Hello,

We are a small firm that builds subsea vehicles to order. We need a new design: a tethered, work-class survey ROV on an inspection skid, for contractors who map the seabed and inspect pipelines down to 3000 m. We expect to build two a year, each for a single customer.

It must run at 2.5 m/s in still water and hold its line in a 0.75 m/s cross current. It carries twin-head multibeam sonar with a clear view down and to both sides, side-scan sonar, a sub-bottom profiler and doubled navigation sensors. Pipelines must be filmed from above and from both sides, with the side lenses at least 1.2 m from the centre line, 0.4 m below landing level and turned in by 45 degrees. A pipe detector with three coils of 620 x 560 mm must work ahead of the skid, within 150 mm of landing level and away from metal. When idle it must be 1 m above that level.

The ship's steel-armoured umbilical is 30 mm thick, with a 24 mm core. It brings 165 kW at 4000 V three-phase, a single-phase instrument supply and fibres. The vehicle hangs from it; allow three times its weight for snatch. The docking head latches a bullet with a 156 mm head over a neck 110 mm across and 30 mm high.

Hangar and winch allow 6.8 x 2.8 x 2.9 m and 5.5 t in air. With the power off it must float level. It should take another 50 kg of instruments, weighed in water, and be trimmed by one deck hand. Electronics must come out on deck without taking the top off.

We weld, cut, bend, machine and paint in house. Outside we can call on foundries, forges, extruders, moulders of plastics, rubber and laminate, platers, electronics assemblers and the subsea trade's suppliers.

Regards

**Design reasoning**

**What the water asks for**

At 2.5 m/s the dynamic pressure is 0.5 x 1025 x 2.5² = 3.2 kPa. The multibeam heads want a wide, overhanging nose, so the first idea is a plain box as wide as that nose: 2.49 x 1.2 m with a drag coefficient near 1.1 gives 10.5 kN, before the skid. I choose a slab 1850 mm wide instead. Its bow tapers in by 16 degrees, its tail closes at 17 degrees a side, and only the shallow nose flares to 2490 mm. That is 2.4 m² at about 0.5, or 3.8 kN. Skid, booms and detector add about 3 kN, so I plan for 7 kN.

At 3000 m the pressure is 1025 x 9.81 x 3000 = 30 MPa. Whatever can run in oil at sea pressure does so, and only what must stay dry goes into pressure bottles.

**One electric motor, nine thrusters**

Electric thrusters would need nine drives, each kept dry against 30 MPa. One oil-filled 165 kW motor with a piston pump avoids that, and a small second pump behind the first feeds the booms and the detector. Four thrusters push ahead, two sideways through tunnels and three vertically through wells. All nine share their pieces, except for the hand of the propeller and the fixings to the hull.

The motors are 63 cm³ and turn 380 mm propellers directly. At 1300 rpm a propeller takes about 165 N m, or 22 kW. An ideal ducted jet through the 390 mm throat would give 6.3 kN for that; I count on 4.5 kN. Four motors need 4 x 63 x 1300 = 328 L/min, and the pump gives 350. All nine would need 737, so the controller shares the flow.

Pressure is tighter. The torque takes 165 bar, and the servo valve about 84 bar at 82 L/min. That is 249 of the pump's 250 bar, with nothing left for the motors' own losses, filters and hoses, so full speed will fall a little short.

The propeller's thrust goes into a back-to-back pair of 7208 B bearings in the pod, not into the motor. At 4.5 kN and a catalogue rating near 36 kN they should last over 30,000 h. The motor's spline slides out of the shaft, so a motor is changed in place. Ducts are routed from thick HDPE pipe, with steel cross dowels for the screws. The propellers' twisted blades are investment-cast in A356, with machined hubs.

**Frame, foam and skin**

The frame is mostly 12 mm aluminium plate, laser-cut, with half-lap slots that locate the main crossings in the welding jig. In steel of the same thickness, each litre of plate would need (7.85 - 2.68) / 0.575 = 9 litres more foam. The plates are 5052-H32, which bends and welds well.

Twenty-two blocks of 450 kg/m³ syntactic foam, about 3.4 m³, lift the vehicle, with more than half of the volume above the deck. Most are held by tie rods. Four lead weights in the stern balance the nose for good. Ten plates of 5.4 kg sit on studs in the runners' open ends, where a deck hand reaches them with no cover removed.

The skin is 6 mm ASA. Moulded shells would need a large tool for every panel, for two vehicles a year. So I keep nearly every panel flat or bent about straight lines, cut by laser and bent hot. Only the two tail tips, two chin corners and the nose cap curve both ways; they are vacuum-formed, with 3 degrees of draft where they need it.

**Hanging from the umbilical**

The spread armour is cast in resin in a 16 degree socket inside the bullet. Two 20 mm stainless links carry the bullet on a 50 mm pin and swing 25 degrees each way. At 4800 kg and a factor of three the load is 141 kN. The pin bends under it: 70.6 kN a side on a 23 mm arm, over a section modulus of 12,270 mm³, is 132 MPa, against about 205 MPa yield. The stainless lift beam is bolted between the aluminium webs through laminate liners and sleeves, so that the two metals don't touch.

**Looking at a pipe from both sides**

A fixed outrigger would hang 0.4 m below the runners, on which the vehicle lands, so each side camera rides on a boom that parks forward. A hydraulic rotary actuator slews it, and an 850 mm arm with parallel links keeps the forearm plumb. With the arm level the camera's axis lies 535 mm below the soles. Slewed 45 degrees, with the pan turned fully in, the lens is 1.37 m from the centre line and looks in by 45 degrees. Slewed further it reaches out more but looks more nearly ahead.

The 32 mm cylinder pushes with 8.0 kN at 100 bar. Its shortest lever is 85 mm, which gives 680 N m; about 25 kg at 850 mm needs 210 N m in air. The slew actuator gives 800 N m. Pans and tilts are bought rotators of 60 N m, for a camera of 4.2 kg.

**Lowering the coils**

The coils must travel at least 0.85 m. A single arm, hinged 1.6 m up on the nose, would be 1.36 m long. Swung up forward by 0.85 m, it would stow √(1.36² - 0.51²) = 1.26 m further ahead and make the vehicle 7.3 m long, beyond the hangar. Two folding pairs of frames stay within the nose's width and lower the tray by 1170 mm. The lower frames are phenolic laminate and the tray is acetal, because metal near the coils would answer their pulses. The tray's own pins and screws are glass-reinforced epoxy, as steel ones would lie right beside the coils. With 20 kg extra the tray weighs about 68 kg. At three times that, and with only two of its four pins bearing, each takes 1.0 kN on a 20 mm arm; over 785 mm³ that is about 25 MPa, against about 300 MPa. The screws see 6 MPa. The pins are pressed into the tray's beams, so that they turn only in the lower frames. The pins in the frames are stainless, so that background must be calibrated out.

Folded is the worst case. The cylinder pulls 4.9 kN on 205 mm, or 1000 N m a side; I estimate 700 N m in air with 20 kg extra on the tray. A flow divider keeps the sides in step. Stops in both knees lock the tray at either end of its travel. Between them it can sway, as the model has no steering linkage. How far it sways must be worked out before release, and a linkage added if the tray can strike the nose or a boom.

**Dry electronics, hoses and service**

Two 6061-T6 bottles, 220 mm across, hold control and survey electronics. The worst section is at the 180 mm seal bore: 2 x 30.2 x 110² / (110² - 90²) = 183 MPa, against about 275 MPa yield. Each valve pack has its driver board under an oil-filled hood. Cables and hoses are clipped to one body at a time and cross each joint in a free loop. Inside the hull they bend at 3.3 diameters. For the 46 mm pressure hose that is about 150 mm, so the pressure hoses need tight-bend types or elbows, which have still to be chosen hose by hose. Our own power cables are ordered for such bends. The umbilical's core is the ship's and bends at 79 mm here, so its maker must allow that, or it needs a wider path. Neither need is met yet: the model below has no such elbows or path, and must not be released before both are settled.

The frame is welded first. Then come the valve packs, power unit, inner thrusters, lift beam, decks and most of the foam. The thruster packs' hoods, the bottles and the reservoirs then go in through the side openings, 1027 x 535 mm, and come out the same way. Skin, stern thrusters, skid, booms and detector follow.

**Check against the brief**

- Size: met, 6.06 x 2.49 x 2.61 m in a hangar of 6.8 x 2.8 x 2.9 m.
- Mass: met on estimate, 4.8 of 5.5 t.
- Speed: to be tested. 18 kN of static thrust faces about 7 kN of drag, but thrust falls with speed. The umbilical adds up to 0.03 x 3.2 kPa x 1.2 = 0.12 kN for each metre square to the flow; how much of that the vehicle must pull has yet to be worked out.
- Cross current: to be tested. About 6 m² x 0.29 kPa x 1.2 is 2 kN, against 9 kN from the laterals.
- Depth: bottle walls calculated at a factor of 1.5. The flat lids, two of them pierced for 16 connectors each, still need their own sum, and thicker plate if it fails; pressure test to come.
- Power: to be tested. 328 L/min at 250 bar is 137 kW, or 163 kW from the ship if the pump reaches 90 % efficiency and the motor 93 %, which leaves almost no margin. With booms and detector at full flow it would be 173 kW. The pump's power limiter keeps the draw within 165 kW, at the cost of thrust.
- Snatch: pin calculated; links, screws, beam and welds still to be calculated; the whole lift path is to be proof-loaded.
- Docking: met, 156 mm head, 110 x 30 mm neck.
- Sensors: met. The inertial units and the Doppler logs are doubled. The altimeter and the depth sensor share a fuse, and alone would leave the vehicle without height and depth if it blew. So both logs have an altimeter and a depth sensor built in; they are on two other fuses, and need no more connectors, as all 16 on the survey bottle are taken. The multibeam heads look down and out from under the nose, behind the tray and ahead of the skid.
- Side views: met, 1.37 m out (1.2 asked), 0.53 m down (0.4 asked), turned in 45 degrees. The booms must be raised before landing, and the pilot sets them by eye. If he forgets or the power fails, the vehicle could tip over on deck, so each boom cylinder has a relief valve that yields at 130 bar, above the tool circuit's 100, and lets the arm fold upward. It gives way at 13 x 490 = 6.4 kN, on 85 to 114 mm. With the arm's own weight a camera then presses on the deck with up to 1.4 kN, or 5.3 kN if it drags with a friction of 0.5; tipping takes 47 x 0.655 / 2.63 = 12 kN. A camera tilted more than 40 degrees down stays up to 33 mm below the soles even with its arm right up, which can't tip the vehicle but may crush the camera. Stems 50 mm shorter would clear it and still put the axis 485 mm down, but aren't in the model yet. Stems may bend too, and must be sized for that drag before release. Landing with a boom down is to be tested. A third camera under the belly gives the view from above.
- Coils: heights met, 83 mm above the soles when lowered (150 allowed), and the tray stows 1.24 m up (1 m asked). With the booms parked or slewed 45 degrees, the nearest metal is a parked camera, 2395 - 1660 = 735 mm behind the coils, and the knees are 876 - 111 = 765 mm above them. The coils' maker must confirm that this is far enough. The background from the stainless pins in the frames is to be tested.
- Level float: to be trimmed in water. One deck hand can do it, as a plate weighs 5.4 kg.
- Extra instruments: met on estimate if they sit near the middle; all 50 kg in the nose would leave it bow-heavy, unless 50 / 0.575 = 87 litres of foam were added there. The plates weigh 49 kg in water, and about 25 kg of lift is spare. Much more payload needs its own foam.
- Electronics out with the top on: met for both bottles, the inertial units and the thruster packs' driver boards. The tool pack's hood should leave through the bow panel, which is to be tested. Welded in, the inertial units' plate would keep them under the top. It hangs from two rails by six screws instead, and comes down with them through the keel panel, at the cost of undoing the flow divider's hoses through the vee panels' openings. The termination box and the transformer still need the top off. These two hold no driver boards, so I would ask the buyer whether they may stay under the top.

design.py (build123d, millimetres) builds the pieces and their assembly, and ends with product, the parts list, where each made piece names the folder of its shop programs. Its other words: bodies: what moves as one, the first standing still; joins: how the copies of a body hold; joints: a tree, each at 0 in the pose drawn; stops: copies that meet at the end of a range; loops: pins that close a linkage; cables: drawn only; order: each copy with the way it comes from, and how far; show: about six seconds of the product at work; yearly: how many are made in a year; spec: the ratings, loads, sizes and flows of such a product; drives: what moves each axis; tools: tool points with their payload; balances: it walks, flies, swims or balances. Part 1 of 7:

FILE: design.py
"""Tethered electro-hydraulic survey ROV on its inspection skid. X forward from the lift point, Y to port, Z up."""

import functools
import math

from build123d import *


def sin(angle):
    return math.sin(math.radians(angle))


def cos(angle):
    return math.cos(math.radians(angle))


def tan(angle):
    return math.tan(math.radians(angle))


# ---------------------------------------------------------------- sizes: hull
HALF, BELLY, TOP = 925, 970, 2170
MID = (BELLY + TOP) / 2
X_TAIL_EDGE, X_TIP_SEAM, X_DOOR, X_KNUCKLE = -2690, -2110, -1622, -820
X_SHOULDER, X_CHEEK, X_BOW, X_CHIN, X_CAP, X_NOSE = 620, 970, 1500, 2190, 2300, 2620
TAIL, BOW, FLARE, DIHEDRAL, FACET, CHIN = 17, 16, 20, 22, 25, 38  # degrees
NOSE_HALF = HALF + (X_BOW - X_SHOULDER) * tan(FLARE)
KEEL, KEEL_HALF, Z_CAP, Y_HATCH = 1530, 330, 1670, 680
Z_WAIST, Z_TAIL_DOOR, Z_CHIN_SEAM, Z_HATCH = 1735, 1682, 1092, 2030
SKIN, GAP = 6, 2
BILGE_R, LIP, BILGE_STRIP, DOOR_R = 70, 103, 116, 110
STRAKE_R, STRAKE_DROP, STRAKE_SEAM = 26, 48, 72
COVER_HALF = HALF - LIP - 2 * GAP
CAP_CORNER_R, CAP_VEE_R, CAP_DRAFT, TIP_RIDGE_R = 160, 200, 3, 18
X_TIP_BLEND, TAIL_EDGE_L = -2580, 60
X_SLOPE_SEAM, X_TOP_SEAM = -1760, 300  # cover seams
STRIPE_W = 150
HAND_HOLE, Z_HAND_HOLE, X_HAND_HOLE, U_HAND_HOLE = (72, 136), 1186, -460, 177
LATCH, X_LATCHES = (52, 24), (1590, 1900, 2210)
X_TUNNELS, Z_TUNNEL, LINER_D, LINER_T, LINER_GAP = (-770, 1150), 1575, 450, 5, 155
X_TAIL_WELL, Z_TAIL_WELL = -1730, 1545
X_WELLS, Z_WELLS = 600, 1560  # forward wells

# ---------------------------------------------------------------- sizes: frame
PLATE, SIDE_T, DECK_T, SLOT_PLAY, WINDOW_R = 12, 8, 10, 0.4, 30
FLOOR, DECK = BELLY + PLATE, 1820
Y_WEB, Y_RIB, Y_OUTRIGGER, Y_EAR = 300, 640, 800, 1010
WEB_IN, WEB_OUT, SIDE_IN = Y_WEB - PLATE / 2, Y_WEB + PLATE / 2, HALF - SKIN - SIDE_T
X_AFT_BULK, X_BOW_BULK, X_NOSE_BULK, X_FLOOR_SEAM, X_RIB_END, X_FRAME_END = -1032, 1426, 2156, 290, -2560, -2430
X_DECK_SEAMS, X_DECK_END, DECK_HALF, NOSE_DECK_HALF = (200, 1426), 2290, 824, 980
DECKS = {"Aft deck": (X_AFT_BULK, X_DECK_SEAMS[0]), "Mid deck": X_DECK_SEAMS, "Nose deck": (X_DECK_SEAMS[1], X_DECK_END)}
STERN_RISE, BEAM = 275, (190, 40)
FOOT_DROP = STERN_RISE - BEAM[1] / 2  # from a thruster's axis to what it stands on
X_MID_BULK = X_TUNNELS[0] + FOOT_DROP + PLATE / 2
BEAM_HALF = 800
FLOOR_PORT, FLOOR_PORT_AT, GROMMET, NOSE_PORT = (310, 120), (1085, -385), 3, 24  # hoses and cables to the skid and to the tracker
Y_GIRDER, GIRDER_H, LEG_PAD_W, BOW_SILL = 602, 170, 46, 1080

# ---------------------------------------------------------------- sizes: buoyancy and trim
FOAM_H, FOAM_DENSITY, FOAM_CLEAR, FOAM_SLIDE = 318, 450, 20, 90  # kg per cubic metre, for 3000 m; inside the skin; how far a block goes under a flange
FOAM_Z, Y_FOAM, Y_SPINE = DECK + DECK_T, HALF - FOAM_CLEAR, FOAM_SLIDE / 2 + 2
ON_DECK, SPINE, TAIL_FOAM_X = (FOAM_Z, FOAM_Z + FOAM_H), (4 - Y_SPINE, Y_SPINE - 4), (-2098, -1044)
FOAM_BLOCKS = {  # from and to in x, y and z; of a pair, the starboard one
    "Mid foam": ((-1020, 335), (-Y_FOAM, -Y_SPINE), ON_DECK),
    "Bow foam": ((865, 1490), (-NOSE_HALF, -Y_SPINE), ON_DECK),
    "Nose foam": ((1495, 2285), (-NOSE_HALF, -Y_SPINE), ON_DECK),
    "Bay foam": ((-497, 355), (-Y_FOAM, -420), (1545, DECK)),
    "Tunnel foam": ((-1022, X_MID_BULK - PLATE / 2), (-Y_FOAM, -Y_GIRDER - 10), (BELLY + BILGE_R, DECK - 2)),
    "Inner tail foam": (TAIL_FOAM_X, (PLATE / 2 - Y_RIB, -WEB_OUT - 8), (BELLY, TOP)),
    "Outer tail foam": (TAIL_FOAM_X, (-Y_FOAM, -Y_RIB - PLATE / 2), (BELLY, TOP)),
    "Well foam": ((340, 860), (-DECK_HALF, DECK_HALF), ON_DECK),
    "Aft spine foam": ((-1020, -150), SPINE, ON_DECK),
    "Fore spine foam": ((865, 2285), SPINE, ON_DECK),
    "Cap foam": ((X_CAP, X_NOSE - SKIN - PLATE), (4 - WEB_IN, WEB_IN - 4), (1715, 2135)),
    "Core foam": ((-1458, X_AFT_BULK - PLATE / 2), (4 - WEB_IN, WEB_IN - 4), (1350, TOP)),
    "Tip foam": ((-2380, X_TIP_SEAM - PLATE / 2), (-185, 185), (BELLY, TOP)),
    "Door foam": ((-400, 520), (SKIN - HALF, -827), (1125, 1490)),
}
HANDED_FOAM = list(FOAM_BLOCKS)[:5]
FOAM_TIES = (((-640, 120), (220, 700)), ((375, 825), (370,)), ((960, 1360, 1600, 2060), (160, 720)), ((-640, -190, 960, 2060), (0,)))  # x, and y to each side
TAIL_TIES = ((-1960, MID), (-1250, MID - 230), (-1250, MID + 230))
TIE_D, TIE_NUT, TIE_SLEEVE, TIE_THREAD, TIE_ROD, TAIL_ROD, CABLE_WELL, FOAM_INSERT = 10, (50, 16), (22, 48), 26, 305, 510, 25, 28
TRIM_WEIGHT, Y_TRIM_WEIGHTS, TRIM_BOLTS = (130, 110, 100), (225, 375), ((-25, 0), (25, 0))  # built into the stern, where they balance the nose for good
TRIM_PLATE, TRIM_STUDS, TRIM_STUD_L = (220, 110, 20), ((-70, 0), (70, 0)), 130  # lead in the open ends of the runners, taken off or moved aft as payload is added
TRIM_STACKS = {-1190: 3, 1340: 2}  # x and plates a side, of five that the studs take: it floats level with about 25 kg of lift

# ---------------------------------------------------------------- sizes: lift
Z_LIFT_PIN, LIFT_PIN_D, LINK_W, LINK_IN, LINK_TAIL, LIFT_SWING = 2080, 50, 130, 50, 130, 25  # pivot
LIFT_T, LIFT_BUSH, LIFT_PLAY, LINK_WEB_Z = 20, (56, 70, 2), 1, (2190, 2298)  # links and lugs; the bush's seat, its flange and the flange's thickness
LIFT_BAY = LINK_W / 2 + LINK_TAIL * sin(LIFT_SWING)
LIFT_BEAM_Z, Z_LIFT_STOP, LIFT_BOLTS = (1600, 1815), Z_LIFT_PIN - 80, [(x, z) for x in (-70, 0, 70) for z in (1690, 1770)]
LIFT_LINER_T, LIFT_SLEEVE, LIFT_WASHER = 3, (20, 34), (30, 17, 3)  # laminate parts the stainless beam and its bolts from the aluminium webs
Z_BULLET, BULLET_SHANK, BULLET_D, BULLET_NECK, BULLET_HEAD, BULLET_H, BULLET_BORE = 2300, 125, 140, 110, 156, 310, 36
BASKET, BULLET_MOUTH = (80, 155), (52, 40)  # diameter and length of the 16 degree socket that the armour wedges in, and of the flared mouth
BULLET_SCREWS, BULLET_THREAD_L = [(x, z) for x in (-34, 34) for z in (55, 92)], 24
UMBILICAL_D, CORE_D, UMBILICAL_L = 30, 24, 845

# ---------------------------------------------------------------- sizes: thruster (Z along the shaft toward the motor, foot toward -Y)
X_STERN, Y_STERN = -2650, Y_RIB
DUCT_L, DUCT_D, DUCT_BORE, DUCT_LIP_R, GUARD_R = 230, 480, 390, 12, 216
DUCT_TAPER, DUCT_DIFFUSER, DUCT_BOAT_TAIL = 7.5, 60, 90  # degrees; lengths of the cones inside and outside
DOWEL_D, DOWEL_DEEP, DOWELS = 16, 32, {"Duct dowel": (16, 22), "Guard dowel": (10, 16)}  # cross dowels take the screws in the duct: their lengths in and out from the thread
PYLON_T, SHOULDER_BORE, PYLON_ROUND, STRUT_W = 60, 72, 6, (26, 36)
FOOT_W, FOOT_T, FOOT_ROWS = 190, 23, (15, 45)
FOOT_HOLES = [(x, z) for x in (-78, 78) for z in FOOT_ROWS]
PAD_W, PAD_IN, PAD_OUT, DUCT_HOLES = 84, 200, 245, [(x, y) for x in (-27, 27) for y in (-216, 216)]
POST, X_POST, POST_THREAD_L = (50, 30), 15, 22  # inside the hull a post ties the pylon's far pad to the frame
STAY_D, STAY_RISES, STAY_THREAD, STAY_EAR = 12, (228, 90), 22, (20, 30)
POD_D, POD_L, POD_NOSE, POD_PCD, POD_SINK, POD_LIP = 120, 64, (84, 12), 103, 28, (43, 2)
BEARING, BEARING_PROUD, BEARING_GAP, COLLAR = (40, 80, 18), 6, 24, (48, 4)  # 7208 B angular contact pair, back to back: their load centres lie 92 apart
BEARING_SPLIT, BEARING_NUT, NUT_RELIEF, SEAL = (BEARING[0] + BEARING[1]) / 2, (58, 11), (37.6, 3), (40, 55, 7)
BLADES, PROP_D, PROP_PITCH, HUB, Z_HUB, PROP_SEAT, PROP_WASHER = 3, 380, 380, (84, 90), -78, 32, (44, 21, 8)
BLADE_OUTLINE = ((38, 24), (80, 27), (130, 30), (165, 29), (184, 22))  # radius, half angle
BLADE_T, BLADE_FILLET = ((30, 44), (90, 23), (200, 4)), 4  # radius, thickness along the shaft
SHAFT_END, KEY, KEYSEAT = -202, (10, 8, 80), (5, 3.3)  # DIN 6885 key, and its depths in shaft and hub
SPLINE, SOCKET_TOP, SOCKET_DEEP = (30, 2, 14, 35), 26, 37
SPINNER_L, SPINNER_BAND = 62, 16
MOTOR_D, MOTOR_NECK, MOTOR_CRANK, MOTOR_BARREL, MOTOR_NOSE = 104, 95, 35, 140, (66, 32)
MOTOR_FLANGE, MOTOR_PILOT, MOTOR_PCD = (150, 20, 18), (125, 10), 160  # ISO 3019-2 125 B4: square, thickness and corner radius of the flange
POD_RING, POD_GROOVE, MOTOR_RING, MOTOR_GROOVE = (82, 2), (87, 1.6), (125, 2), (130.2, 1.6)
SHIM = (79.8, 63, 0.5)  # chosen so that the motor's pilot clamps the outer rings; the two spacers are matched to a light preload
THRUST_SLEEVE_L = PYLON_T - BEARING_PROUD - MOTOR_PILOT[1] - SHIM[2]
MOTOR_PORTS, Z_PORTS, Y_PORTS, HOSE_HOLES = ((-30, 24), (30, 24), (68, 14)), 255, -138, (40, 40, 26)  # A, B, drain: across, diameter; holes that pass a crimped end
GUARD, GUARD_FOOT = (16, 8), (150, 1085)

# ---------------------------------------------------------------- sizes: skid
Y_RUNNER, RUNNER_X, RUNNER, RUNNER_RAKE = 655, (-1390, 1570), (130, 160, 8), 25  # ends cut at one angle
STRIP, STRIP_X, STRIP_WEAR = (110, 50), (-1310, 1490), 5
RUNNER_SLOTS, RUNNER_HOLES = [-990 + 270 * k for k in range(9)], (-420, -320, 260, 360)
X_LEGS, LEG_RAKES, Y_LEG_TOP, LEG, LEG_WALL, COLLAR_WALL, COLLAR_H = (-760, 1045), (9, 0), 570, (230, 80), 6, 8, 50
LEG_TOP, LEG_FOOT = BELLY - PLATE, STRIP[1] + RUNNER[2] + PLATE
FLOOD_D, FLOOD_AT, DRAIN_D = 20, 24, 9  # every hollow member floods, vents and drains
LEG_FLANGE, LEG_BOLTS = (290, 215), [(x, y) for x in (-35, 110) for y in (-85, 85)]
SOLE, SOLE_BOLTS = (330, 108), [(x, y) for x in (-143, 143) for y in (-30, 30)]
BRACE_HUB, BRACE_DROP, BRACE_D, BRACE_WALL, BRACE_ANGLE, BRACE_SPLAY = (280, 120, 60), 405, 55, 5, 24, 5.5

# ---------------------------------------------------------------- sizes: camera booms (from the foot of the slew actuator)
X_BOOM, Y_BOOM, Z_BOOM, BOOM_SHELF = 915, 850, 167, (260, 230, 110)
SLEW_D, SLEW_H, SLEW_FLANGE, SLEW_BOLTS = 170, 198, 12, [(x, y) for x in (-36, 36) for y in (-61, 61)]
SHOULDER_Z, PARALLEL, ARM_L, ARM_RISE, ARM_W, ARM_T, RAM_AT = 388, (45, -105), 850, 56, 84, 8, 520
Y_CHEEK, Y_ARM, Y_LINK, LINK_H, LINK_T = 41, 52.5, 28.5, 42, 10
FOREARM, FOREARM_AHEAD, FOREARM_TOP, Z_PAN = (70, 4, 6), 75, 923, 553
ROTATOR_D, ROTATOR_L, ROTATOR_BASE, ROTATOR_OUT, ROTATOR_PCD = 85, 130, (110, 10, 44), 12, 66
STEM_D, STEM_L, POST_L, BRACKET_T, TILT_DROP = 45, 302, 132, 8, 110
CAMERA_D, CAMERA_X, CAMERA_FOOT, CAMERA_HOLES = 116, (-65, 195), 64, (75, 120)
LAMP_D, LAMP_L, LAMP_FOOT, LAMPS = 70, 110, 40, ((175, 110), (235, -18))
X_CENTRE_CAMERA = 1330
PIN_D, PIN_HEAD, PIN_THREAD, PIN_STUD = 20, (32, 7), 24, 16
PINS = {"Long pin": 114, "Medium pin": 95, "Short pin": 72, "Tray pin": 77}  # journals; the nut tightens on the shoulder
BUSH_D, BUSH_FLANGE, BUSH_L = 23, (30, 0.8), 8
RAM_D, RAM_BORE, RAM_ROD, RAM_EYE, RAM_BOSS_D = 42, 32, 20, (40, 45), 35
CYLINDERS = {"Boom": (460, 130), "Tracker": (430, 200)}  # closed length and stroke: a boom stops at their ends, the tracker just before them
X_GUSSETS = (-95, 95)

# ---------------------------------------------------------------- sizes: pipe tracker
X_TRACKER, Y_TRACKER, Z_TRACKER, Y_TRAY_HINGE = 2705, 880, 1600, 900
UPPER_L, UPPER_HALF, UPPER_FOLD, UPPER_DROP, LOWER_L, LOWER_T = 720, 325, 10, 68, 740, 40
TRACKER_T, KNUCKLE_GAP = 25, 2
KNEE_TOE, KNEE_HEEL, STOP_PLAY = 52, 40, 0.1  # the stops of the knees
KNUCKLE, HUB_AT, HUB_LUG, RAM_FOOT = (55, 40), 200, 50, (750, 2040)
BRACKET_PAD, BRACKET_SPACER, BRACKET_BOLTS = (650, 960, 1880, 2076), (24, 13), [(y, z) for y in (680, 930) for z in (1910, 2046)]
TRAY, TRAY_T, TRAY_DROP, TRAY_BEAM, COIL = (910, 2000), 12, 92, (20, 90), (620, 560, 28)

# ---------------------------------------------------------------- sizes: power unit, valves and electrics
Z_POWER, X_POWER, POWER_MOTOR, MOUNT, MOUNTS = 1245, -480, (450, 710), (75, 40), [(x, y) for x in (-400, 140) for y in (-245, 245)]
BELL, BELL_BORE, BELL_PCD, SAE_D = (280, 120), 152.4, 236, 161.6  # SAE D pump flange: pilot and bolt square
BELL_RING, BELL_GROOVE, BELL_SPIGOT, BELL_PORTS, SPOT_FACE = (153, 3), (161, 2.3), 8, (35, (45, 135)), (24, 1)  # the coupling runs in compensated oil; the ports' place along the bell and angles
COUPLING, DRIVE_SHAFT, MAIN_PUMP, TOOL_PUMP = (100, 100), 60, (290, 330), (150, 160)
PRESSURE_HOSE, SUCTION_HOSE, FEED_HOSE, Z_MAIN_PORTS, FILTER_AT, FILTER_AIM = 46, 62, 36, Z_POWER - 20, (270, 415), 30  # outsides of DN 32, 50 and 25
BLOCK, STATIONS, STATION_PITCH = (450, 190, 80), 5, 76  # ISO 4401-05 stations, for the tools too
VALVE, VALVE_ENDS, VALVE_CAP, VALVE_BOLTS = (70, 90, 45), (36, 118), (34, 52, 76), [(u, v) for u in (-23, 23) for v in (-27, 27)]  # body, the spool's end caps, the torque motor
VALVE_PORTS = {"P": (-16.7, 0), "A": (-1.6, -10.3), "B": (-1.6, 10.3), "T": (9.5, -23.8)}
VALVE_PORT_D, WORK_BORE = 11, 12
GALLERIES, GALLERY_Z, GALLERY_D, WORK_Z, WORK_U = {"P": 12, "T": -36}, 24, 25, 52, -6
PORT_THREAD, FEED_THREAD, PORT_DEEP = 27, 33, 21  # ISO 9974-1 ports, M27 x 2 and M33 x 2: the fittings seal on the milled face
BLOCK_BOLTS = [(x, y) for x in (-185, 185) for y in (-68, 68)]
HOOD, HOOD_WALL, HOOD_DEEP, HOOD_FLANGE, HOOD_R = (402, 142, 124), 8, 112, 14, 12
HOOD_BOLTS = [(x, y) for x in (-195, -43, 109) for y in (-84, 84)] + [(195, -84), (195, 84)]
HOOD_SEAL, SEAL_GROOVE, X_HOOD_PLUG = (404, 144, 21, 3), (4, 2.4), 150
OIL_THREAD, X_NIPPLE, X_BLEED, NIPPLE_L = 14, -150, -110, 24  # ISO 9974-1 M14 x 1.5: a compensator keeps each hood's oil above sea pressure
TERMINAL, TERMINAL_FLOOR, TERMINAL_BOLTS, GLAND_THREAD, Y_GLANDS, Z_GLANDS = (220, 84, 48), 20, ((-90, 0), (90, 0)), 32, 30, 48
BOX_EARTH, LID_EARTH = (160, -Y_GLANDS), (0, -46)  # the anodising is scraped off under each earth screw, bonding screw and lid screw
BOX_BOND, HOOD_BOND, SHELF_BONDS, FLOOR_BONDS = (-70, 50), (214, -30), ((830, -190), (830, -240)), ((250, 790), (250, 750))  # straps tie box, hood and bottles to the frame and its anodes
PROBE_AT, PROBE_L = (-Y_GLANDS, 32), 40
FITTING_L, SOCKET_ROOT, DIVIDER = 30, 6, (120, 90, 72)
X_PACKS, Z_PACKS, X_TOOL_PACK = -105, 1485, 1160
SHELF_X, Z_SHELF, TRANSFORMER = (150, 870), 1500, (260, 220, 200)
BOTTLE_D, BOTTLE_WALL, BOTTLE_BORE, BOTTLE_L, X_BOTTLE, Y_BOTTLE, LID_T, LID_PLUG = 220, 25, 180, 560, -440, 672, 32, 36  # for 3000 m
SADDLE, SADDLE_PLAY, SADDLE_STUD, STUD_L, X_SADDLES = (290, 130, 20), 0.3, 128, 560, (-370, -30)  # the studs are drawn out downward, and the vessels then leave by the side door
PLUGS, PLUG_PCD, PLUG_THREAD, PLUG_L = 16, 136, 12.7, (11, 10, 24)  # 1/2-20 UNF bulkhead connectors
CHASSIS, CHASSIS_T, X_BOARDS, LID_RING, LID_GROOVE_W = (440, 150), 3, (150, 330), (174, 3.5), 4.2
X_SUPPORTS, Y_SUPPORT_BOLTS, SUPPORT_T, SUPPLY, MODULE = (432, 415), 66, 12, (178, 102, 41), (150, 100, 42)
VALVE_BOARD, POWER_BOARD, CONTROL_BOARD, BOARD_T, BOARD_EDGE, SPACER = (160, 70), (160, 100), (120, 100), 1.6, 5, 8
X_COIL_PLUGS, X_VALVE_INLET = (-56, -36, -16, 16, 36), 58  # the middles of the boards' plugs
X_OUTPUT_PLUGS, POWER_INLET, RIBBON_PLUGS, X_BUS_PLUGS = (-63, -46, -29, -12, 12, 29, 46, 63), (-62, 36), ((61, 37), (-47, 3)), (16, 42)
X_MODULE_PLUG, X_PROBE_PLUGS = 42, {"Valve board": -55, "Control board": 42}  # on the boards' far edges
LEAK_PROBE, LID_PROBE_AT, HOOD_PROBE_AT = (10, 8, 12), (0, -78), (-114, 2)  # it lies low, where water gathers

# ---------------------------------------------------------------- sizes: sensors
SIDE_SCAN, X_SIDE_SCAN, Z_SIDE_SCAN = (770, 76, 58), 180, 1852
RECEIVER, RECEIVER_AT, PROJECTOR, PROJECTOR_AT = (100, 480, 48), (2090, 677), (280, 88, 60), (1890, 660)
PROFILER, X_PROFILER, DOPPLER, DOPPLER_AT = (800, 380, 55), 300, (240, 62), (-320, 140)
FILTER, COMPENSATOR, ALTIMETER = (150, 300), (200, 300), (70, 130)
TOOL_FILTER, TOOL_FILTER_AT, TOOL_FILTER_AIM = (90, 220, 14), (670, 210), 180
INERTIAL, X_INERTIALS, Z_NAV_PLATE = (190, 180), (1640, 1950), 1560
NAV_RAIL, X_NAV_RAIL, NAV_BOLTS = (500, 28), 1840, ((-200, 0), (0, 0), (200, 0))  # the inertial units' plate hangs from two rails, and comes out through the keel panel

LEAD_IN = 0.5
CLEAR = {3: 3.4, 4: 4.5, 5: 5.5, 6: 6.6, 8: 9, 10: 11, 12: 13.5, 16: 17.5, 20: 22}
SOCKET_HEAD = {3: (5.5, 2.5), 4: (7, 3), 5: (8.5, 4), 6: (10, 5), 8: (13, 6), 10: (16, 8), 12: (18, 10), 16: (24, 14), 20: (30, 17)}
LOCK_NUT = {10: (16, 8.4, 11.4), 12: (18, 10.8, 14.4), 16: (24, 14.8, 19.6), 20: (30, 18, 24)}


def tail_half(x):
    """Half the height of the tail wedge."""
    return TOP - MID - (X_KNUCKLE - x) * tan(TAIL)


def tail_top(x, under=0):
    return MID + tail_half(x) - under / cos(TAIL)


def tail_bottom(x, above=0):
    return MID - tail_half(x) + above / cos(TAIL)


def bow_y(x, inside=0):
    return HALF - (x - X_SHOULDER) * tan(BOW) - inside / cos(BOW)


def wing_y(x, inside=0):
    return HALF + (x - X_SHOULDER) * tan(FLARE) - inside / cos(FLARE)


def vee_z(y, above=0):
    """Height of the nose's underside."""
    return KEEL + (abs(y) - KEEL_HALF) * tan(DIHEDRAL) + above / cos(DIHEDRAL)


X_FORE_BULK = X_TUNNELS[1] - FOOT_DROP - PLATE / 2
X_WELL_BULK = X_TAIL_WELL + FOOT_DROP + PLATE / 2
Y_WELLS = WEB_OUT + FOOT_DROP
BOW_L, WING_L = (X_BOW - X_SHOULDER) / cos(BOW), (X_BOW - X_SHOULDER) / cos(FLARE)
U_CHEEK, U_TUNNEL = (X_CHEEK - X_SHOULDER) / cos(BOW), (X_TUNNELS[1] - X_SHOULDER) / cos(BOW)
Z_TIP, Z_SEAM = vee_z(NOSE_HALF), TOP - STRAKE_SEAM
Z_WELL_PLATES = (1406, Z_TAIL_WELL + DUCT_L + 11)


# ---------------------------------------------------------------- modelling helpers
UP, DOWN, FORE, AFT, PORT, STARBOARD = (0, 0, 1), (0, 0, -1), (1, 0, 0), (-1, 0, 0), (0, 1, 0), (0, -1, 0)
STANDING, HANGING = (Align.CENTER, Align.CENTER, Align.MIN), (Align.CENTER, Align.CENTER, Align.MAX)
CUT = Mode.SUBTRACT


def spot(point, normal=UP, across=None):
    return Location(Plane(point, x_dir=across, z_dir=normal))


def opposite(place, flip="y"):
    """The place across the centre plane, for a piece that is symmetric along its own axis `flip`."""
    p, across = Plane(place), lambda v, way=1: Vector(v.X, -v.Y, v.Z) * way
    return spot(across(p.origin), across(p.z_dir, -1 if flip == "z" else 1), across(p.x_dir, -1 if flip == "x" else 1))


def both(places, flip="y"):
    return [*places, *(opposite(p, flip) for p in places)]


def on(place, points, z=0):
    return [place * Pos(x, y, z) for x, y in points]


def within(place, spots):
    return [place.inverse() * s for s in spots]


def grid(xs, ys):
    return [(x, y) for x in xs for y in ys]


def ring(diameter, count, start=0):
    return [(diameter / 2 * cos(start + 360 * k / count), diameter / 2 * sin(start + 360 * k / count)) for k in range(count)]


def corners(length, width, inside=0):
    return grid((inside - length / 2, length / 2 - inside), (inside - width / 2, width / 2 - inside))


def board_holes(size):
    return corners(*size, BOARD_EDGE) + grid((0,), (BOARD_EDGE - size[1] / 2, size[1] / 2 - BOARD_EDGE))


def symmetric(*points):
    """An outline from its half at positive x."""
    return [*points, *((-p[0], *p[1:]) for p in reversed(points) if p[0])]


def outline(*points, radius=0, mode=Mode.ADD):
    """A polygon in the open sketch; a corner is (x, y) or (x, y, radius)."""
    face = Face(Wire.make_polygon([p[:2] for p in points]))
    for p in points:
        if r := p[2] if len(p) > 2 else radius:
            face = face.fillet_2d(r, [min(face.vertices(), key=lambda v: math.dist((v.X, v.Y), p[:2]))])
    add(face, mode=mode)


def patch(x0, x1, y0, y1, radius=0, mode=Mode.ADD):
    outline((x0, y0), (x1, y0), (x1, y1), (x0, y1), radius=radius, mode=mode)


def windows(xs, ys, radius=WINDOW_R):
    for (x0, x1), (y0, y1) in grid(xs, ys):
        patch(min(x0, x1), max(x0, x1), min(y0, y1), max(y0, y1), radius, CUT)


def mirrored_spans(*spans):
    return [*spans, *((-b, -a) for a, b in spans)]


def discs(points, diameter, mode=CUT):
    with Locations(*points):
        Circle(diameter / 2, mode=mode)


def drill(spots, diameter, depth):
    """Holes from each spot along its -z."""
    if spots:
        with Locations(*spots):
            Cylinder(diameter / 2, depth, align=HANGING, mode=CUT)


def bosses(spots, diameter, height):
    with Locations(*spots):
        Cylinder(diameter / 2, height, align=STANDING)


def countersink(spots, thread, depth):
    """Seats for ISO 10642 screws."""
    drill(spots, CLEAR[thread], depth)
    with Locations(*spots):
        Cone(CLEAR[thread] / 2, 1.12 * thread, 1.12 * thread - CLEAR[thread] / 2, align=HANGING, mode=CUT)


def recess(spots, thread, depth, sunk):
    """Seats for ISO 10642 screws whose heads lie `sunk` under the face."""
    rise = 1.12 * thread + sunk - CLEAR[thread] / 2
    drill(spots, CLEAR[thread], depth)
    with Locations(*(s * Pos(0, 0, sunk) for s in spots)):
        Cone(CLEAR[thread] / 2, CLEAR[thread] / 2 + rise, rise, align=HANGING, mode=CUT)


def turned(profile):
    """The half section of a round piece, (radius, z) points, for revolve."""
    with BuildSketch(Plane.XZ) as section:
        outline(*profile)
    return section.sketch


def fold(corner, first, second, reach, radius, inside=0, span=3000):
    """The outer faces of a sheet that runs `reach` along `first` and `second` from a rounded corner line; `inside` sets it in."""
    corner, first, second = Vector(corner), Vector(first).normalized(), Vector(second).normalized()
    along, middle, half = first.cross(second).normalized(), (first + second).normalized(), first.get_angle(second) / 2
    centre, run = corner + middle * (radius / sin(half)), radius / tan(half)
    touch = [centre + (corner + way * run - centre) * (1 - inside / radius) for way in (first, second)]
    edges = [Edge.make_three_point_arc(touch[0], centre - middle * (radius - inside), touch[1])]
    edges += [Edge.make_line(p, p + way * (far - run)) for p, way, far in zip(touch, (first, second), reach)]
    faces = [Face.extrude(e.translate(along * -span), along * 2 * span) for e in edges]
    return [f if f.normal_at().dot(f.center() - centre) > 0 else -f for f in faces]


def sheet(faces, thickness, stencil=None, ends=()):
    """Sheet with square-cut edges behind the faces, as far as they lie in the stencil and before the end planes."""
    room = stencil or Solid.make_box(8000, 8000, 8000, Plane((-4000, -4000, -4000)))
    for point, normal in ends:
        room = room.split(Plane(point, z_dir=normal), Keep.TOP)
    parts = [Solid.thicken(f, -thickness) for face in faces if (kept := face & room) for f in kept.faces()]
    add(parts[0].fuse(*parts[1:], tol=1e-3) if len(parts) > 1 else parts[0])


def bilge(x, slope=0, reach=1200):
    """A wall that turns under the belly, in the wall's frame."""
    return fold((x, BELLY, 0), (-sin(slope), cos(slope), 0), DOWN, (reach, LIP), BILGE_R)


def gunwale(x, slope=0, inside=0, reach=(STRAKE_SEAM - STRAKE_DROP - GAP, STRAKE_DROP / sin(FACET) - GAP)):
    """A wall that turns into the facet along the top edge, in the wall's frame."""
    up = Vector(-sin(slope), cos(slope), 0)
    return fold(Vector(x, TOP, 0) - up * STRAKE_DROP, -up, up * sin(FACET) + Vector(DOWN) * cos(FACET), reach, STRAKE_R, inside)


def on_facet(wall, xs, x=0, slope=0):
    """Screw spots along a strake."""
    line = wall * Pos(x, TOP, 0) * Rot(0, 0, slope) * Pos(0, -STRAKE_DROP, 0) * Rot(FACET - 90, 0, 0)
    return on(line, [(s, 62) for s in xs])


def handed(part, port, about=Plane.XY):
    return mirror(part, about) if port else part


# ---------------------------------------------------------------- places
# Walls are on starboard: x along the wall, y up, z outward.
def side_plane(y):
    return spot((0, -y, 0), STARBOARD, FORE)


def cross_plane(x):
    return spot((x, 0, 0), FORE, PORT)


FLANK, NOSE_WALL = side_plane(HALF), side_plane(NOSE_HALF)
BOW_WALL = spot((X_SHOULDER, -HALF, 0), (sin(BOW), -cos(BOW), 0), (cos(BOW), sin(BOW), 0))
WING_WALL = spot((X_SHOULDER, -HALF, 0), (-sin(FLARE), -cos(FLARE), 0), (cos(FLARE), -sin(FLARE), 0))
VEE = spot((0, -KEEL_HALF, KEEL), (0, -sin(DIHEDRAL), -cos(DIHEDRAL)), FORE)
CHIN_FACE = spot((X_CHIN, 0, KEEL), (cos(CHIN), 0, -sin(CHIN)), PORT)
SLOPE = spot((X_KNUCKLE, 0, TOP), (-sin(TAIL), 0, cos(TAIL)), (cos(TAIL), 0, sin(TAIL)))
TURNED_OVER = Pos(0, 0, MID) * Rot(180, 0, 0) * Pos(0, 0, -MID)
SLOPES = [SLOPE, TURNED_OVER * SLOPE]
ROOF, BOW_FACE, NOSE_FACE = Pos(0, 0, TOP), cross_plane(X_BOW), cross_plane(X_NOSE)
SOLE_PLANE, UNDER = Pos(0, 0, FLOOR), spot((0, 0, BELLY), DOWN, FORE)
OVER = Rot(180, 0, 0)
AT = {}  # the places of each piece's copies


def down_slope(x):
    return (x - X_KNUCKLE) / cos(TAIL)


def pair(name, place):
    AT[f"{name} starboard"], AT[f"{name} port"] = [place], [opposite(place, "z")]


# Skin
SKIN_SCREWS = {
    "Tail tip": on(FLANK, [(-2180, 1640), (-2180, 1500), (-2380, 1570)]),
    "Tail panel": on(FLANK, [(-2065, 1680), (-2065, 1530), (-1670, 1420), (-1670, 1790), (-1400, 1725), (-1080, 1725), (-870, 2035)]),
    "Bilge strip": on(FLANK, [(x, tail_bottom(x, 94)) for x in (-2040, -1690)]),
    "Tail door": on(FLANK, [(-1565, 1620), (-1565, 1320), (-1080, 1635), (-870, 1100), (-870, 1300)]),
    "Mid panel": on(FLANK, [(-770, 2050), (-170, 2050), (570, 2050), (-450, 1775), (300, 1775)]),
    "Mid door": on(FLANK, [(-770, 1085), (-770, 1300), (-450, 1690), (-170, 1085), (570, 1690), (570, 1085)]),
    "Bow door": on(BOW_WALL, [(50, 1690), (50, 1085), (315, 1085), (315, 1330)]),
    "Cheek": on(BOW_WALL, [(410, 1135), (410, 1310), (805, 1135), (812, 1480)]),
    "Chin corner": on(BOW_WALL, [(420, 1066), (800, 1066)]),
    "Wing skin": on(WING_WALL, [(70, 2055), (70, 1890), (870, 2055), (870, 1985)]),
    "Nose band": on(NOSE_WALL, [(x, 2064) for x in (1550, 2250)]),
    "Sonar hatch": on(VEE, grid((1560, 2005), (420, 880))),
    "Vee panel": on(VEE, grid((1560, 2100), (60, 330))),
    "Tail strake": on_facet(FLANK, (-130, -490, -850, -1210), X_KNUCKLE, TAIL),
    "Mid strake": on_facet(FLANK, (-700, -310, 80, 470)),
    "Wing strake": on_facet(WING_WALL, (90, 470, 840)),
    "Nose strake": on_facet(NOSE_WALL, (1570, 1900, 2230)),
}
SKIN_WALLS = {
    **dict.fromkeys(("Tail tip", "Tail panel", "Bilge strip", "Tail door", "Mid panel", "Mid door", "Tail strake", "Mid strake", "Tail frame", "Mid frame"), FLANK),
    **dict.fromkeys(("Bow door", "Cheek", "Chin corner"), BOW_WALL),
    **dict.fromkeys(("Wing skin", "Wing strake", "Wing frame"), WING_WALL),
    **dict.fromkeys(("Nose band", "Sonar hatch", "Nose strake", "Nose frame"), NOSE_WALL),
    "Vee panel": VEE,
}
for skin_name, skin_wall in SKIN_WALLS.items():
    pair(skin_name, skin_wall)
PANEL_SCREWS = [s for spots in SKIN_SCREWS.values() for s in spots]
AT["Panel screw"] = both(PANEL_SCREWS)
LATCHES = on(NOSE_WALL, [(x, Z_HATCH - GAP - LATCH[1] / 2) for x in X_LATCHES])
AT["Hatch clip"], AT["Clip screw"] = both(LATCHES, "x"), both(LATCHES)

RIB_LINES = (-Y_RIB, -Y_WEB, Y_WEB, Y_RIB)
COVER_SCREWS = {
    "Fore slope cover": on(SLOPE, grid((-270, -760), RIB_LINES)),
    "Aft slope cover": on(SLOPE, grid((-1060, -1770), RIB_LINES)),
    "Bow panel": on(BOW_FACE, grid((-Y_WEB, Y_WEB), (1120, 1460))),
    "Keel panel": on(spot((0, 0, KEEL), DOWN, FORE), grid((1570, 2090), (-Y_WEB, Y_WEB))),
    "Chin panel": on(CHIN_FACE, grid((-Y_WEB, Y_WEB), (50, 135))),
    "Nose cap": on(NOSE_FACE, grid((-Y_WEB, Y_WEB), (1820,)) + grid((-430, 430), (2055,))),
}
SLOPE_SCREWS = [turn * s for turn in (Location(), TURNED_OVER) for s in COVER_SCREWS["Fore slope cover"] + COVER_SCREWS["Aft slope cover"]]
NOSE_SCREWS = [s for name in ("Bow panel", "Keel panel", "Chin panel", "Nose cap") for s in COVER_SCREWS[name]]
AT["Cover screw"] = SLOPE_SCREWS + NOSE_SCREWS
AT["Fore slope cover"] = AT["Aft slope cover"] = SLOPES
AT["Chafe strip"], AT["Bow panel"], AT["Chin panel"] = [SLOPE], [BOW_FACE], [CHIN_FACE]
AT["Keel panel"], AT["Nose cap"] = [spot((0, 0, KEEL), DOWN, FORE)], [NOSE_FACE]
AT["Mid roof"] = AT["Bow roof"] = AT["Nose roof"] = [ROOF]
AT["Tail edge"] = [Pos(X_TAIL_EDGE, 0, MID)]
AT["Tail edge screw"] = [spot((X_TAIL_EDGE - TAIL_EDGE_L, y, MID), AFT) for y in (-740, -250, 250, 740)]
AT["Tunnel hood"] = both([spot((X_TUNNELS[1], 0, Z_TUNNEL), STARBOARD, FORE)], "x")

# Frame
AT["Aft floor"] = AT["Fore floor"] = [Pos(0, 0, BELLY + PLATE / 2)]
for bulk_name, bulk_x in {"Tip": X_TIP_SEAM, "Well": X_WELL_BULK, "Aft": X_AFT_BULK, "Mid": X_MID_BULK, "Fore": X_FORE_BULK, "Bow": X_BOW_BULK, "Nose": X_NOSE_BULK}.items():
    AT[f"{bulk_name} bulkhead"] = [cross_plane(bulk_x)]
AT["Main web"] = AT["Nose web"] = AT["Inner rib"] = both([side_plane(Y_WEB)], "z")
AT["Outer rib"], AT["Outrigger"] = both([side_plane(Y_RIB)], "z"), both([side_plane(Y_OUTRIGGER)], "z")
AT["Bow frame"] = both([BOW_WALL * Pos(0, 0, -SKIN - SIDE_T / 2)], "z")
AT["Sonar plate"] = both([VEE * Pos(0, 0, -SKIN - PLATE / 2)], "z")
PAD_MIDDLE = (BRACKET_PAD[0] + BRACKET_PAD[1]) / 2
AT["Tracker beam"] = [cross_plane(X_NOSE - SKIN - PLATE / 2)]
AT["Aft girder"] = AT["Fore girder"] = both([side_plane(Y_GIRDER)], "z")
AT["Stern beam"] = [Pos(X_TAIL_EDGE + BEAM[0] / 2, 0, MID)]
AT["Navigation plate"] = [Pos(0, 0, Z_NAV_PLATE + PLATE / 2)]
AT["Navigation rail"] = both([Pos(X_NAV_RAIL, NAV_RAIL[1] / 2 - WEB_IN, Z_NAV_PLATE + 1.5 * PLATE)])
AT["Navigation screw"] = [s * OVER for r in AT["Navigation rail"] for s in on(r, NAV_BOLTS, -1.5 * PLATE)]
AT["Well plate"] = [Pos(X_TAIL_WELL, 0, z) for z in Z_WELL_PLATES]
AT["Floor grommet"] = both([Pos(*FLOOR_PORT_AT, FLOOR)])
AT["Shelf"] = [Pos(0, 0, Z_SHELF + PLATE / 2)]
WELL_PLATE_SCREWS = both(on(side_plane(WEB_OUT), grid((X_TAIL_WELL - 170, X_TAIL_WELL + 170), Z_WELL_PLATES)))
SHELF_SCREWS = both(on(side_plane(WEB_OUT), grid((162, 450, 800), (Z_SHELF + PLATE / 2,))))
AT["Well plate screw"], AT["Shelf screw"] = WELL_PLATE_SCREWS, SHELF_SCREWS
AT["Aft deck"] = AT["Mid deck"] = AT["Nose deck"] = [Pos(0, 0, DECK + DECK_T / 2)]
AT["Deck screw"] = on(Pos(0, 0, FOAM_Z), grid((-970, -570, -250, 160, 260, 650, 950, 1370, 1500, 1850, 2230), (-Y_WEB, Y_WEB)) + grid((X_MID_BULK, X_FORE_BULK, X_NOSE_BULK), (-740, 740)))

# Buoyancy: blocks on the deck and the tail's planks are on tie rods, one is bonded to each side door, the others are screwed to a plate by their inserts
for foam_name in FOAM_BLOCKS:
    if foam_name in HANDED_FOAM:
        AT[f"{foam_name} starboard"] = AT[f"{foam_name} port"] = [Location()]
    else:
        AT[foam_name] = [Location(), TURNED_OVER] if "tail" in foam_name else [Location()]
AT["Door foam"].append(Pos(0, -sum(FOAM_BLOCKS["Door foam"][1])))
TIES = sorted({(x, y * way) for xs, ys in FOAM_TIES for x, y in grid(xs, ys) for way in (1, -1)})
PLANKS_IN, PLANKS_OUT = TIE_NUT[1] - FOAM_BLOCKS["Inner tail foam"][1][1], Y_FOAM - TIE_NUT[1]  # the seats of their sunk nuts
PLANK_NUTS = on(side_plane(PLANKS_OUT), TAIL_TIES) + [s * OVER for s in on(side_plane(PLANKS_IN), TAIL_TIES)]
AT["Tie rod"] = on(Pos(0, 0, DECK + TIE_ROD), TIES)
AT["Tie nut"] = on(Pos(0, 0, FOAM_Z + FOAM_H), TIES) + both(PLANK_NUTS)
AT["Tail rod"] = both(on(side_plane((PLANKS_IN + PLANKS_OUT + TAIL_ROD) / 2), TAIL_TIES))
AT["Roof screw"] = on(ROOF, TIES)
FOAM_SCREWS = {
    "Bay foam": both(on(Pos(0, 0, FOAM_Z), grid((-474, 100), (-480, -780)))),
    "Tunnel foam": both(on(cross_plane(X_MID_BULK + PLATE / 2), [(-700, 1425), (-820, 1425), (-820, 1790)])),
    "Cap foam": on(cross_plane(X_NOSE - SKIN), grid((-150, 150), (1902, 2054))),
    "Core foam": on(cross_plane(X_AFT_BULK + PLATE / 2), grid((-170, 170), (1550, 2056))),
    "Tip foam": on(cross_plane(X_TIP_SEAM + PLATE / 2), grid((-100, 100), (MID,))),
}
AT["Foam screw"] = [s for spots in FOAM_SCREWS.values() for s in spots]
AT["Trim weight"] = [cross_plane(X_TAIL_EDGE + BEAM[0]) * Pos(way * y, MID) for y in Y_TRIM_WEIGHTS for way in (-1, 1)]
AT["Trim bolt"] = [s for w in AT["Trim weight"] for s in on(w, TRIM_BOLTS, TRIM_WEIGHT[2])]

# Lift
AT["Lift cheek"] = [cross_plane(way * (LIFT_BAY + PLATE / 2)) for way in (-1, 1)]
AT["Lift liner"] = both([side_plane(WEB_IN - LIFT_LINER_T / 2)], "z")
AT["Lift end"] = both([side_plane(WEB_IN - LIFT_LINER_T - PLATE / 2)], "z")
LIFT_GRIP = 2 * (LINK_IN + 2 * LIFT_T + LIFT_BUSH[2] + LIFT_PLAY)
AT["Lift lug"] = both([side_plane((LIFT_GRIP - LIFT_T) / 2)], "z")
AT["Lift sleeve"] = both(on(side_plane(WEB_OUT), LIFT_BOLTS))
AT["Lift washer"] = [s * Pos(0, 0, LIFT_LINER_T) for s in AT["Lift sleeve"]]
AT["Lift bolt"] = [w * Pos(0, 0, LIFT_WASHER[2]) for w in AT["Lift washer"]]
AT["Lift nut"] = [s * Pos(0, 0, -2 * PLATE - LIFT_LINER_T) * OVER for s in AT["Lift sleeve"]]
AT["Lift link"] = both([side_plane(LINK_IN + LIFT_T / 2) * Pos(0, Z_LIFT_PIN)], "z")
AT["Link web"] = [cross_plane(way * (LINK_W - PLATE) / 2) for way in (-1, 1)]
AT["Lift bush"] = both([side_plane(LINK_IN + LIFT_T) * Pos(0, Z_LIFT_PIN)])
AT["Lift pin"] = [side_plane(LIFT_GRIP / 2) * Pos(0, Z_LIFT_PIN)]
AT["Lift keeper"] = [AT["Lift pin"][0] * Pos(0, 0, -LIFT_GRIP - 1) * OVER]
AT["Keeper screw"] = [AT["Lift keeper"][0] * Pos(0, 0, 8)]
AT["Lift bullet"] = AT["Armour cone"] = [Pos(0, 0, Z_BULLET)]
AT["Bullet screw"] = both(on(side_plane(LINK_IN + LIFT_T) * Pos(0, Z_BULLET), BULLET_SCREWS))


# Thrusters: the four at the stern, the two lateral ones, the three vertical ones
def thruster(origin, motor_way, foot_way):
    return spot(origin, motor_way, Vector(motor_way).cross(Vector(foot_way)))


TUNNEL_SHIFT = (DUCT_L - PYLON_T) / 2
THRUSTERS = {
    "upper starboard": thruster((X_STERN, -Y_STERN, MID + STERN_RISE), FORE, DOWN),
    "upper port": thruster((X_STERN, Y_STERN, MID + STERN_RISE), FORE, DOWN),
    "lower starboard": thruster((X_STERN, -Y_STERN, MID - STERN_RISE), FORE, UP),
    "lower port": thruster((X_STERN, Y_STERN, MID - STERN_RISE), FORE, UP),
    "aft lateral": thruster((X_TUNNELS[0], TUNNEL_SHIFT, Z_TUNNEL), PORT, FORE),
    "fore lateral": thruster((X_TUNNELS[1], -TUNNEL_SHIFT, Z_TUNNEL), STARBOARD, AFT),
    "tail vertical": thruster((X_TAIL_WELL, 0, Z_TAIL_WELL), DOWN, FORE),
    "starboard vertical": thruster((X_WELLS, -Y_WELLS, Z_WELLS), DOWN, PORT),
    "port vertical": thruster((X_WELLS, Y_WELLS, Z_WELLS), DOWN, STARBOARD),
}
LEFT_HANDED = ("upper port", "lower starboard", "fore lateral", "port vertical")
STERN, INNER = list(THRUSTERS.values())[:4], list(THRUSTERS.values())[4:]
Z_BEARINGS = (BEARING_PROUD - BEARING[2], BEARING_PROUD - 2 * BEARING[2] - BEARING_GAP)
Z_POD_END, Z_HUB_END, Z_KEY = -POD_L - POD_NOSE[1], Z_HUB - HUB[1], Z_HUB - 2 - KEY[2] / 2
Z_SEALS, Z_COLLAR = Z_POD_END + POD_LIP[1], Z_BEARINGS[1] - COLLAR[1]
FEET = [spot((x, FOOT_T - FOOT_DROP, z), PORT) for x, z in FOOT_HOLES]
POD_BOLTS, MOTOR_BOLTS = ring(POD_PCD, 4, 45), ring(MOTOR_PCD, 4, 45)
GUARD_HOLES = grid((-GUARD_R, GUARD_R), (0,))
DUCT_DOWELS = {name: [spot((x, y, z), (x, y, 0), UP) for x, y in holes] for name, holes, z in (("Duct dowel", DUCT_HOLES, -DOWEL_DEEP), ("Guard dowel", GUARD_HOLES, DOWEL_DEEP - DUCT_L))}
IN_THRUSTER = {
    **dict.fromkeys(("Duct", "Pylon", "Pod", "Propeller shaft"), [Location()]),
    **dict.fromkeys(("Thruster motor", "Motor shaft"), [Pos(0, 0, PYLON_T)]),
    **dict.fromkeys(("Bearing inner ring", "Bearing outer ring"), [Pos(0, 0, z) for z in Z_BEARINGS]),
    **dict.fromkeys(("Bearing spacer", "Inner spacer"), [Pos(0, 0, Z_BEARINGS[0] - BEARING_GAP)]),
    **dict.fromkeys(("Bearing nut", "Bearing shim"), [Pos(0, 0, BEARING_PROUD)]),
    "Thrust sleeve": [Pos(0, 0, BEARING_PROUD + SHIM[2])],
    "Shaft seal": [Pos(0, 0, Z_SEALS + k * SEAL[2]) for k in (0, 1)],  # one faces the sea and one the oil, which presses both on the pod's lip
    "Pod O-ring": [Pos(0, 0, -POD_GROOVE[1] / 2)],
    "Motor O-ring": [Pos(0, 0, PYLON_T - MOTOR_GROOVE[1] / 2)],
    "Pod screw": [s * OVER for s in on(Pos(0, 0, POD_SINK - POD_L), POD_BOLTS)],
    "Motor screw": on(Pos(0, 0, PYLON_T + MOTOR_FLANGE[1]), MOTOR_BOLTS),
    "Propeller key": [Pos(PROP_SEAT / 2 - KEYSEAT[0], 0, Z_KEY)],
    "Propeller washer": [Pos(0, 0, Z_HUB_END) * OVER],
    "Propeller nut": [Pos(0, 0, Z_HUB_END - PROP_WASHER[2]) * OVER],
    "Spinner": [Pos(0, 0, Z_HUB_END) * OVER],
    "Spinner screw": [Pos(0, 0, Z_HUB_END - SPINNER_L + 14) * OVER],  # with locking compound, as the propeller runs both ways
    "Duct screw": on(Pos(0, 0, PYLON_T), DUCT_HOLES),
    "Duct dowel": DUCT_DOWELS["Duct dowel"],
}
for part_name, part_places in IN_THRUSTER.items():
    AT[part_name] = [t * p for t in THRUSTERS.values() for p in part_places]
AT["Right propeller"] = [t * Pos(0, 0, Z_HUB - HUB[1] / 2) for name, t in THRUSTERS.items() if name not in LEFT_HANDED]
AT["Left propeller"] = [THRUSTERS[name] * Pos(0, 0, Z_HUB - HUB[1] / 2) for name in LEFT_HANDED]
AT["Stern foot screw"], AT["Foot screw"] = [t * s for t in STERN for s in FEET], [t * s for t in INNER for s in FEET]
POSTS = {  # the inner thrusters that take it, and on which side of their pad; its length; the plate that it is screwed to
    "Aft tunnel post": (((0, 1),), X_TUNNELS[0] - PAD_OUT - X_AFT_BULK - PLATE / 2, PLATE),
    "Fore tunnel post": (((1, 1),), X_BOW_BULK - PLATE / 2 - X_TUNNELS[1] - PAD_OUT, PLATE),
    "Tail post": (((2, 1),), X_TAIL_WELL - PAD_OUT - X_TIP_SEAM - PLATE / 2, PLATE),
    "Well post": (((3, -1), (4, 1)), SIDE_IN - Y_WELLS - PAD_OUT, SIDE_T),
}
POST_SEATS, POST_HOLES = {way: spot((way * X_POST, PAD_OUT, PYLON_T / 2), PORT, UP) for way in (-1, 1)}, [(z - PYLON_T / 2, 0) for z in FOOT_ROWS]
for post_name, (post_users, post_length, post_plate) in POSTS.items():
    AT[post_name] = [INNER[k] * POST_SEATS[way] for k, way in post_users]
    AT[f"{post_name} screw"] = [s for p in AT[post_name] for s in on(p, POST_HOLES, post_length + post_plate)]
AT["Aft liner"], AT["Ported aft liner"] = [spot((X_TUNNELS[0], 0, Z_TUNNEL), STARBOARD, FORE)], [spot((X_TUNNELS[0], 0, Z_TUNNEL), PORT, FORE)]
AT["Ported fore liner"], AT["Fore liner"] = [spot((X_TUNNELS[1], 0, Z_TUNNEL), STARBOARD, FORE)], [spot((X_TUNNELS[1], 0, Z_TUNNEL), PORT, FORE)]
AT["Upper tail liner"], AT["Lower tail liner"] = [INNER[2]], [INNER[2]]
AT["Upper well liner"], AT["Lower well liner"] = INNER[3:], INNER[3:]

# Stays and guards
X_EARS = [X_KNUCKLE - (TOP - MID - STERN_RISE - rise + STAY_EAR[1]) / tan(TAIL) for rise in STAY_RISES]
CLEVIS_L = 48
STAY_LENGTHS = [round(x - X_STERN - PYLON_T - CLEVIS_L + 2 * STAY_THREAD - 4) for x in X_EARS]
AT["Long stay"], AT["Short stay"] = ([t * Pos(0, rise, PYLON_T - STAY_THREAD + 2) for t in STERN] for rise in STAY_RISES)
AT["Clevis"] = [t * Pos(0, rise, x - X_STERN) for t in STERN for rise, x in zip(STAY_RISES, X_EARS)]
AT["Clevis bolt"], AT["Clevis nut"] = ([c * spot((way * 12, 0, 0), (way, 0, 0)) for c in AT["Clevis"]] for way in (1, -1))
AT["Stay nut"] = [c * Pos(0, 0, -CLEVIS_L) * OVER for c in AT["Clevis"]]
GUARD_FACE = spot((X_STERN - DUCT_L - GUARD[1], 0, 0), AFT, STARBOARD)
AT["Duct tie"] = [GUARD_FACE * Pos(y, MID, -GUARD[1] / 2) for y in (-Y_STERN - GUARD_R, Y_STERN + GUARD_R)]
AT["Stern guard"] = [GUARD_FACE * Pos(0, 0, -GUARD[1] / 2)]

AT["Guard screw"] = on(GUARD_FACE, grid((-Y_STERN - GUARD_R, Y_STERN + GUARD_R), (MID - STERN_RISE, MID + STERN_RISE)) + grid((GUARD_R - Y_STERN, Y_STERN - GUARD_R), (MID + STERN_RISE,)))
AT["Guard dowel"] = [d for t in STERN for d in (t * s for s in DUCT_DOWELS["Guard dowel"]) if abs(d.position.Y) > Y_STERN or d.position.Z > MID]

# Skid: each trestle leans by its rake, and its legs splay in that plane
TRESTLES = [Pos(x, 0, LEG_TOP) * Rot(0, rake, 0) for x, rake in zip(X_LEGS, LEG_RAKES)]
LEG_AXES = [t * Pos(0, -Y_LEG_TOP, 0) * Rot(-BRACE_SPLAY, 0, 0) for t in TRESTLES]
LEG_LENGTHS = [(LEG_TOP - LEG_FOOT) / cos(rake) / cos(BRACE_SPLAY) for rake in LEG_RAKES]
COLLAR_LENGTHS = [COLLAR_H / cos(rake) / cos(BRACE_SPLAY) for rake in LEG_RAKES]
for leg_name, leg_axis, leg_length, collar_length in zip(("Aft", "Fore"), LEG_AXES, LEG_LENGTHS, COLLAR_LENGTHS):
    for part_name, part_length in (("leg", leg_length), ("collar", collar_length)):
        leg_place = leg_axis * Pos(0, 0, -part_length / 2)
        AT[f"{leg_name} {part_name}"] = [leg_place, opposite(leg_place, "z") * Rot(0, 0, 180)]
AT["Leg flange"] = both([Pos(x, -Y_LEG_TOP, BELLY - PLATE / 2) * Rot(0, 0, turn) for x, turn in zip(X_LEGS, (0, 180))])
AT["Leg bolt"] = [s * OVER for f in AT["Leg flange"] for s in on(f, LEG_BOLTS, -PLATE / 2)]
AT["Leg pad"] = [f * Pos(0, y, 2 * PLATE) for f in AT["Leg flange"] for _, y in LEG_BOLTS[:2]]
AT["Leg sole"] = both([Pos(x - (LEG_TOP - LEG_FOOT) * tan(rake), -Y_RUNNER, LEG_FOOT - PLATE / 2) for x, rake in zip(X_LEGS, LEG_RAKES)])
AT["Sole screw"] = [s * OVER for f in AT["Leg sole"] for s in on(f, SOLE_BOLTS, -PLATE / 2 - RUNNER[2])]
AT["Brace hub"] = [t * Pos(0, 0, -BRACE_DROP) for t in TRESTLES]
BRACE_ROOT = 31  # from the middle of the hub's end
for brace_name, brace_way in (("Upper brace", 1), ("Lower brace", -1)):
    AT[brace_name] = both([h * spot((0, -BRACE_HUB[0] / 2, brace_way * BRACE_ROOT), (0, -cos(BRACE_ANGLE), brace_way * sin(BRACE_ANGLE)), FORE) for h in AT["Brace hub"]], "x")
AT["Runner"], AT["Wear strip"] = both([Pos(0, -Y_RUNNER, STRIP[1])]), both([Pos(0, -Y_RUNNER, 0)])
STRIP_SCREWS = [spot((x, 0, STRIP_WEAR), DOWN) for x in (-520, 100, 700, *TRIM_STACKS)]
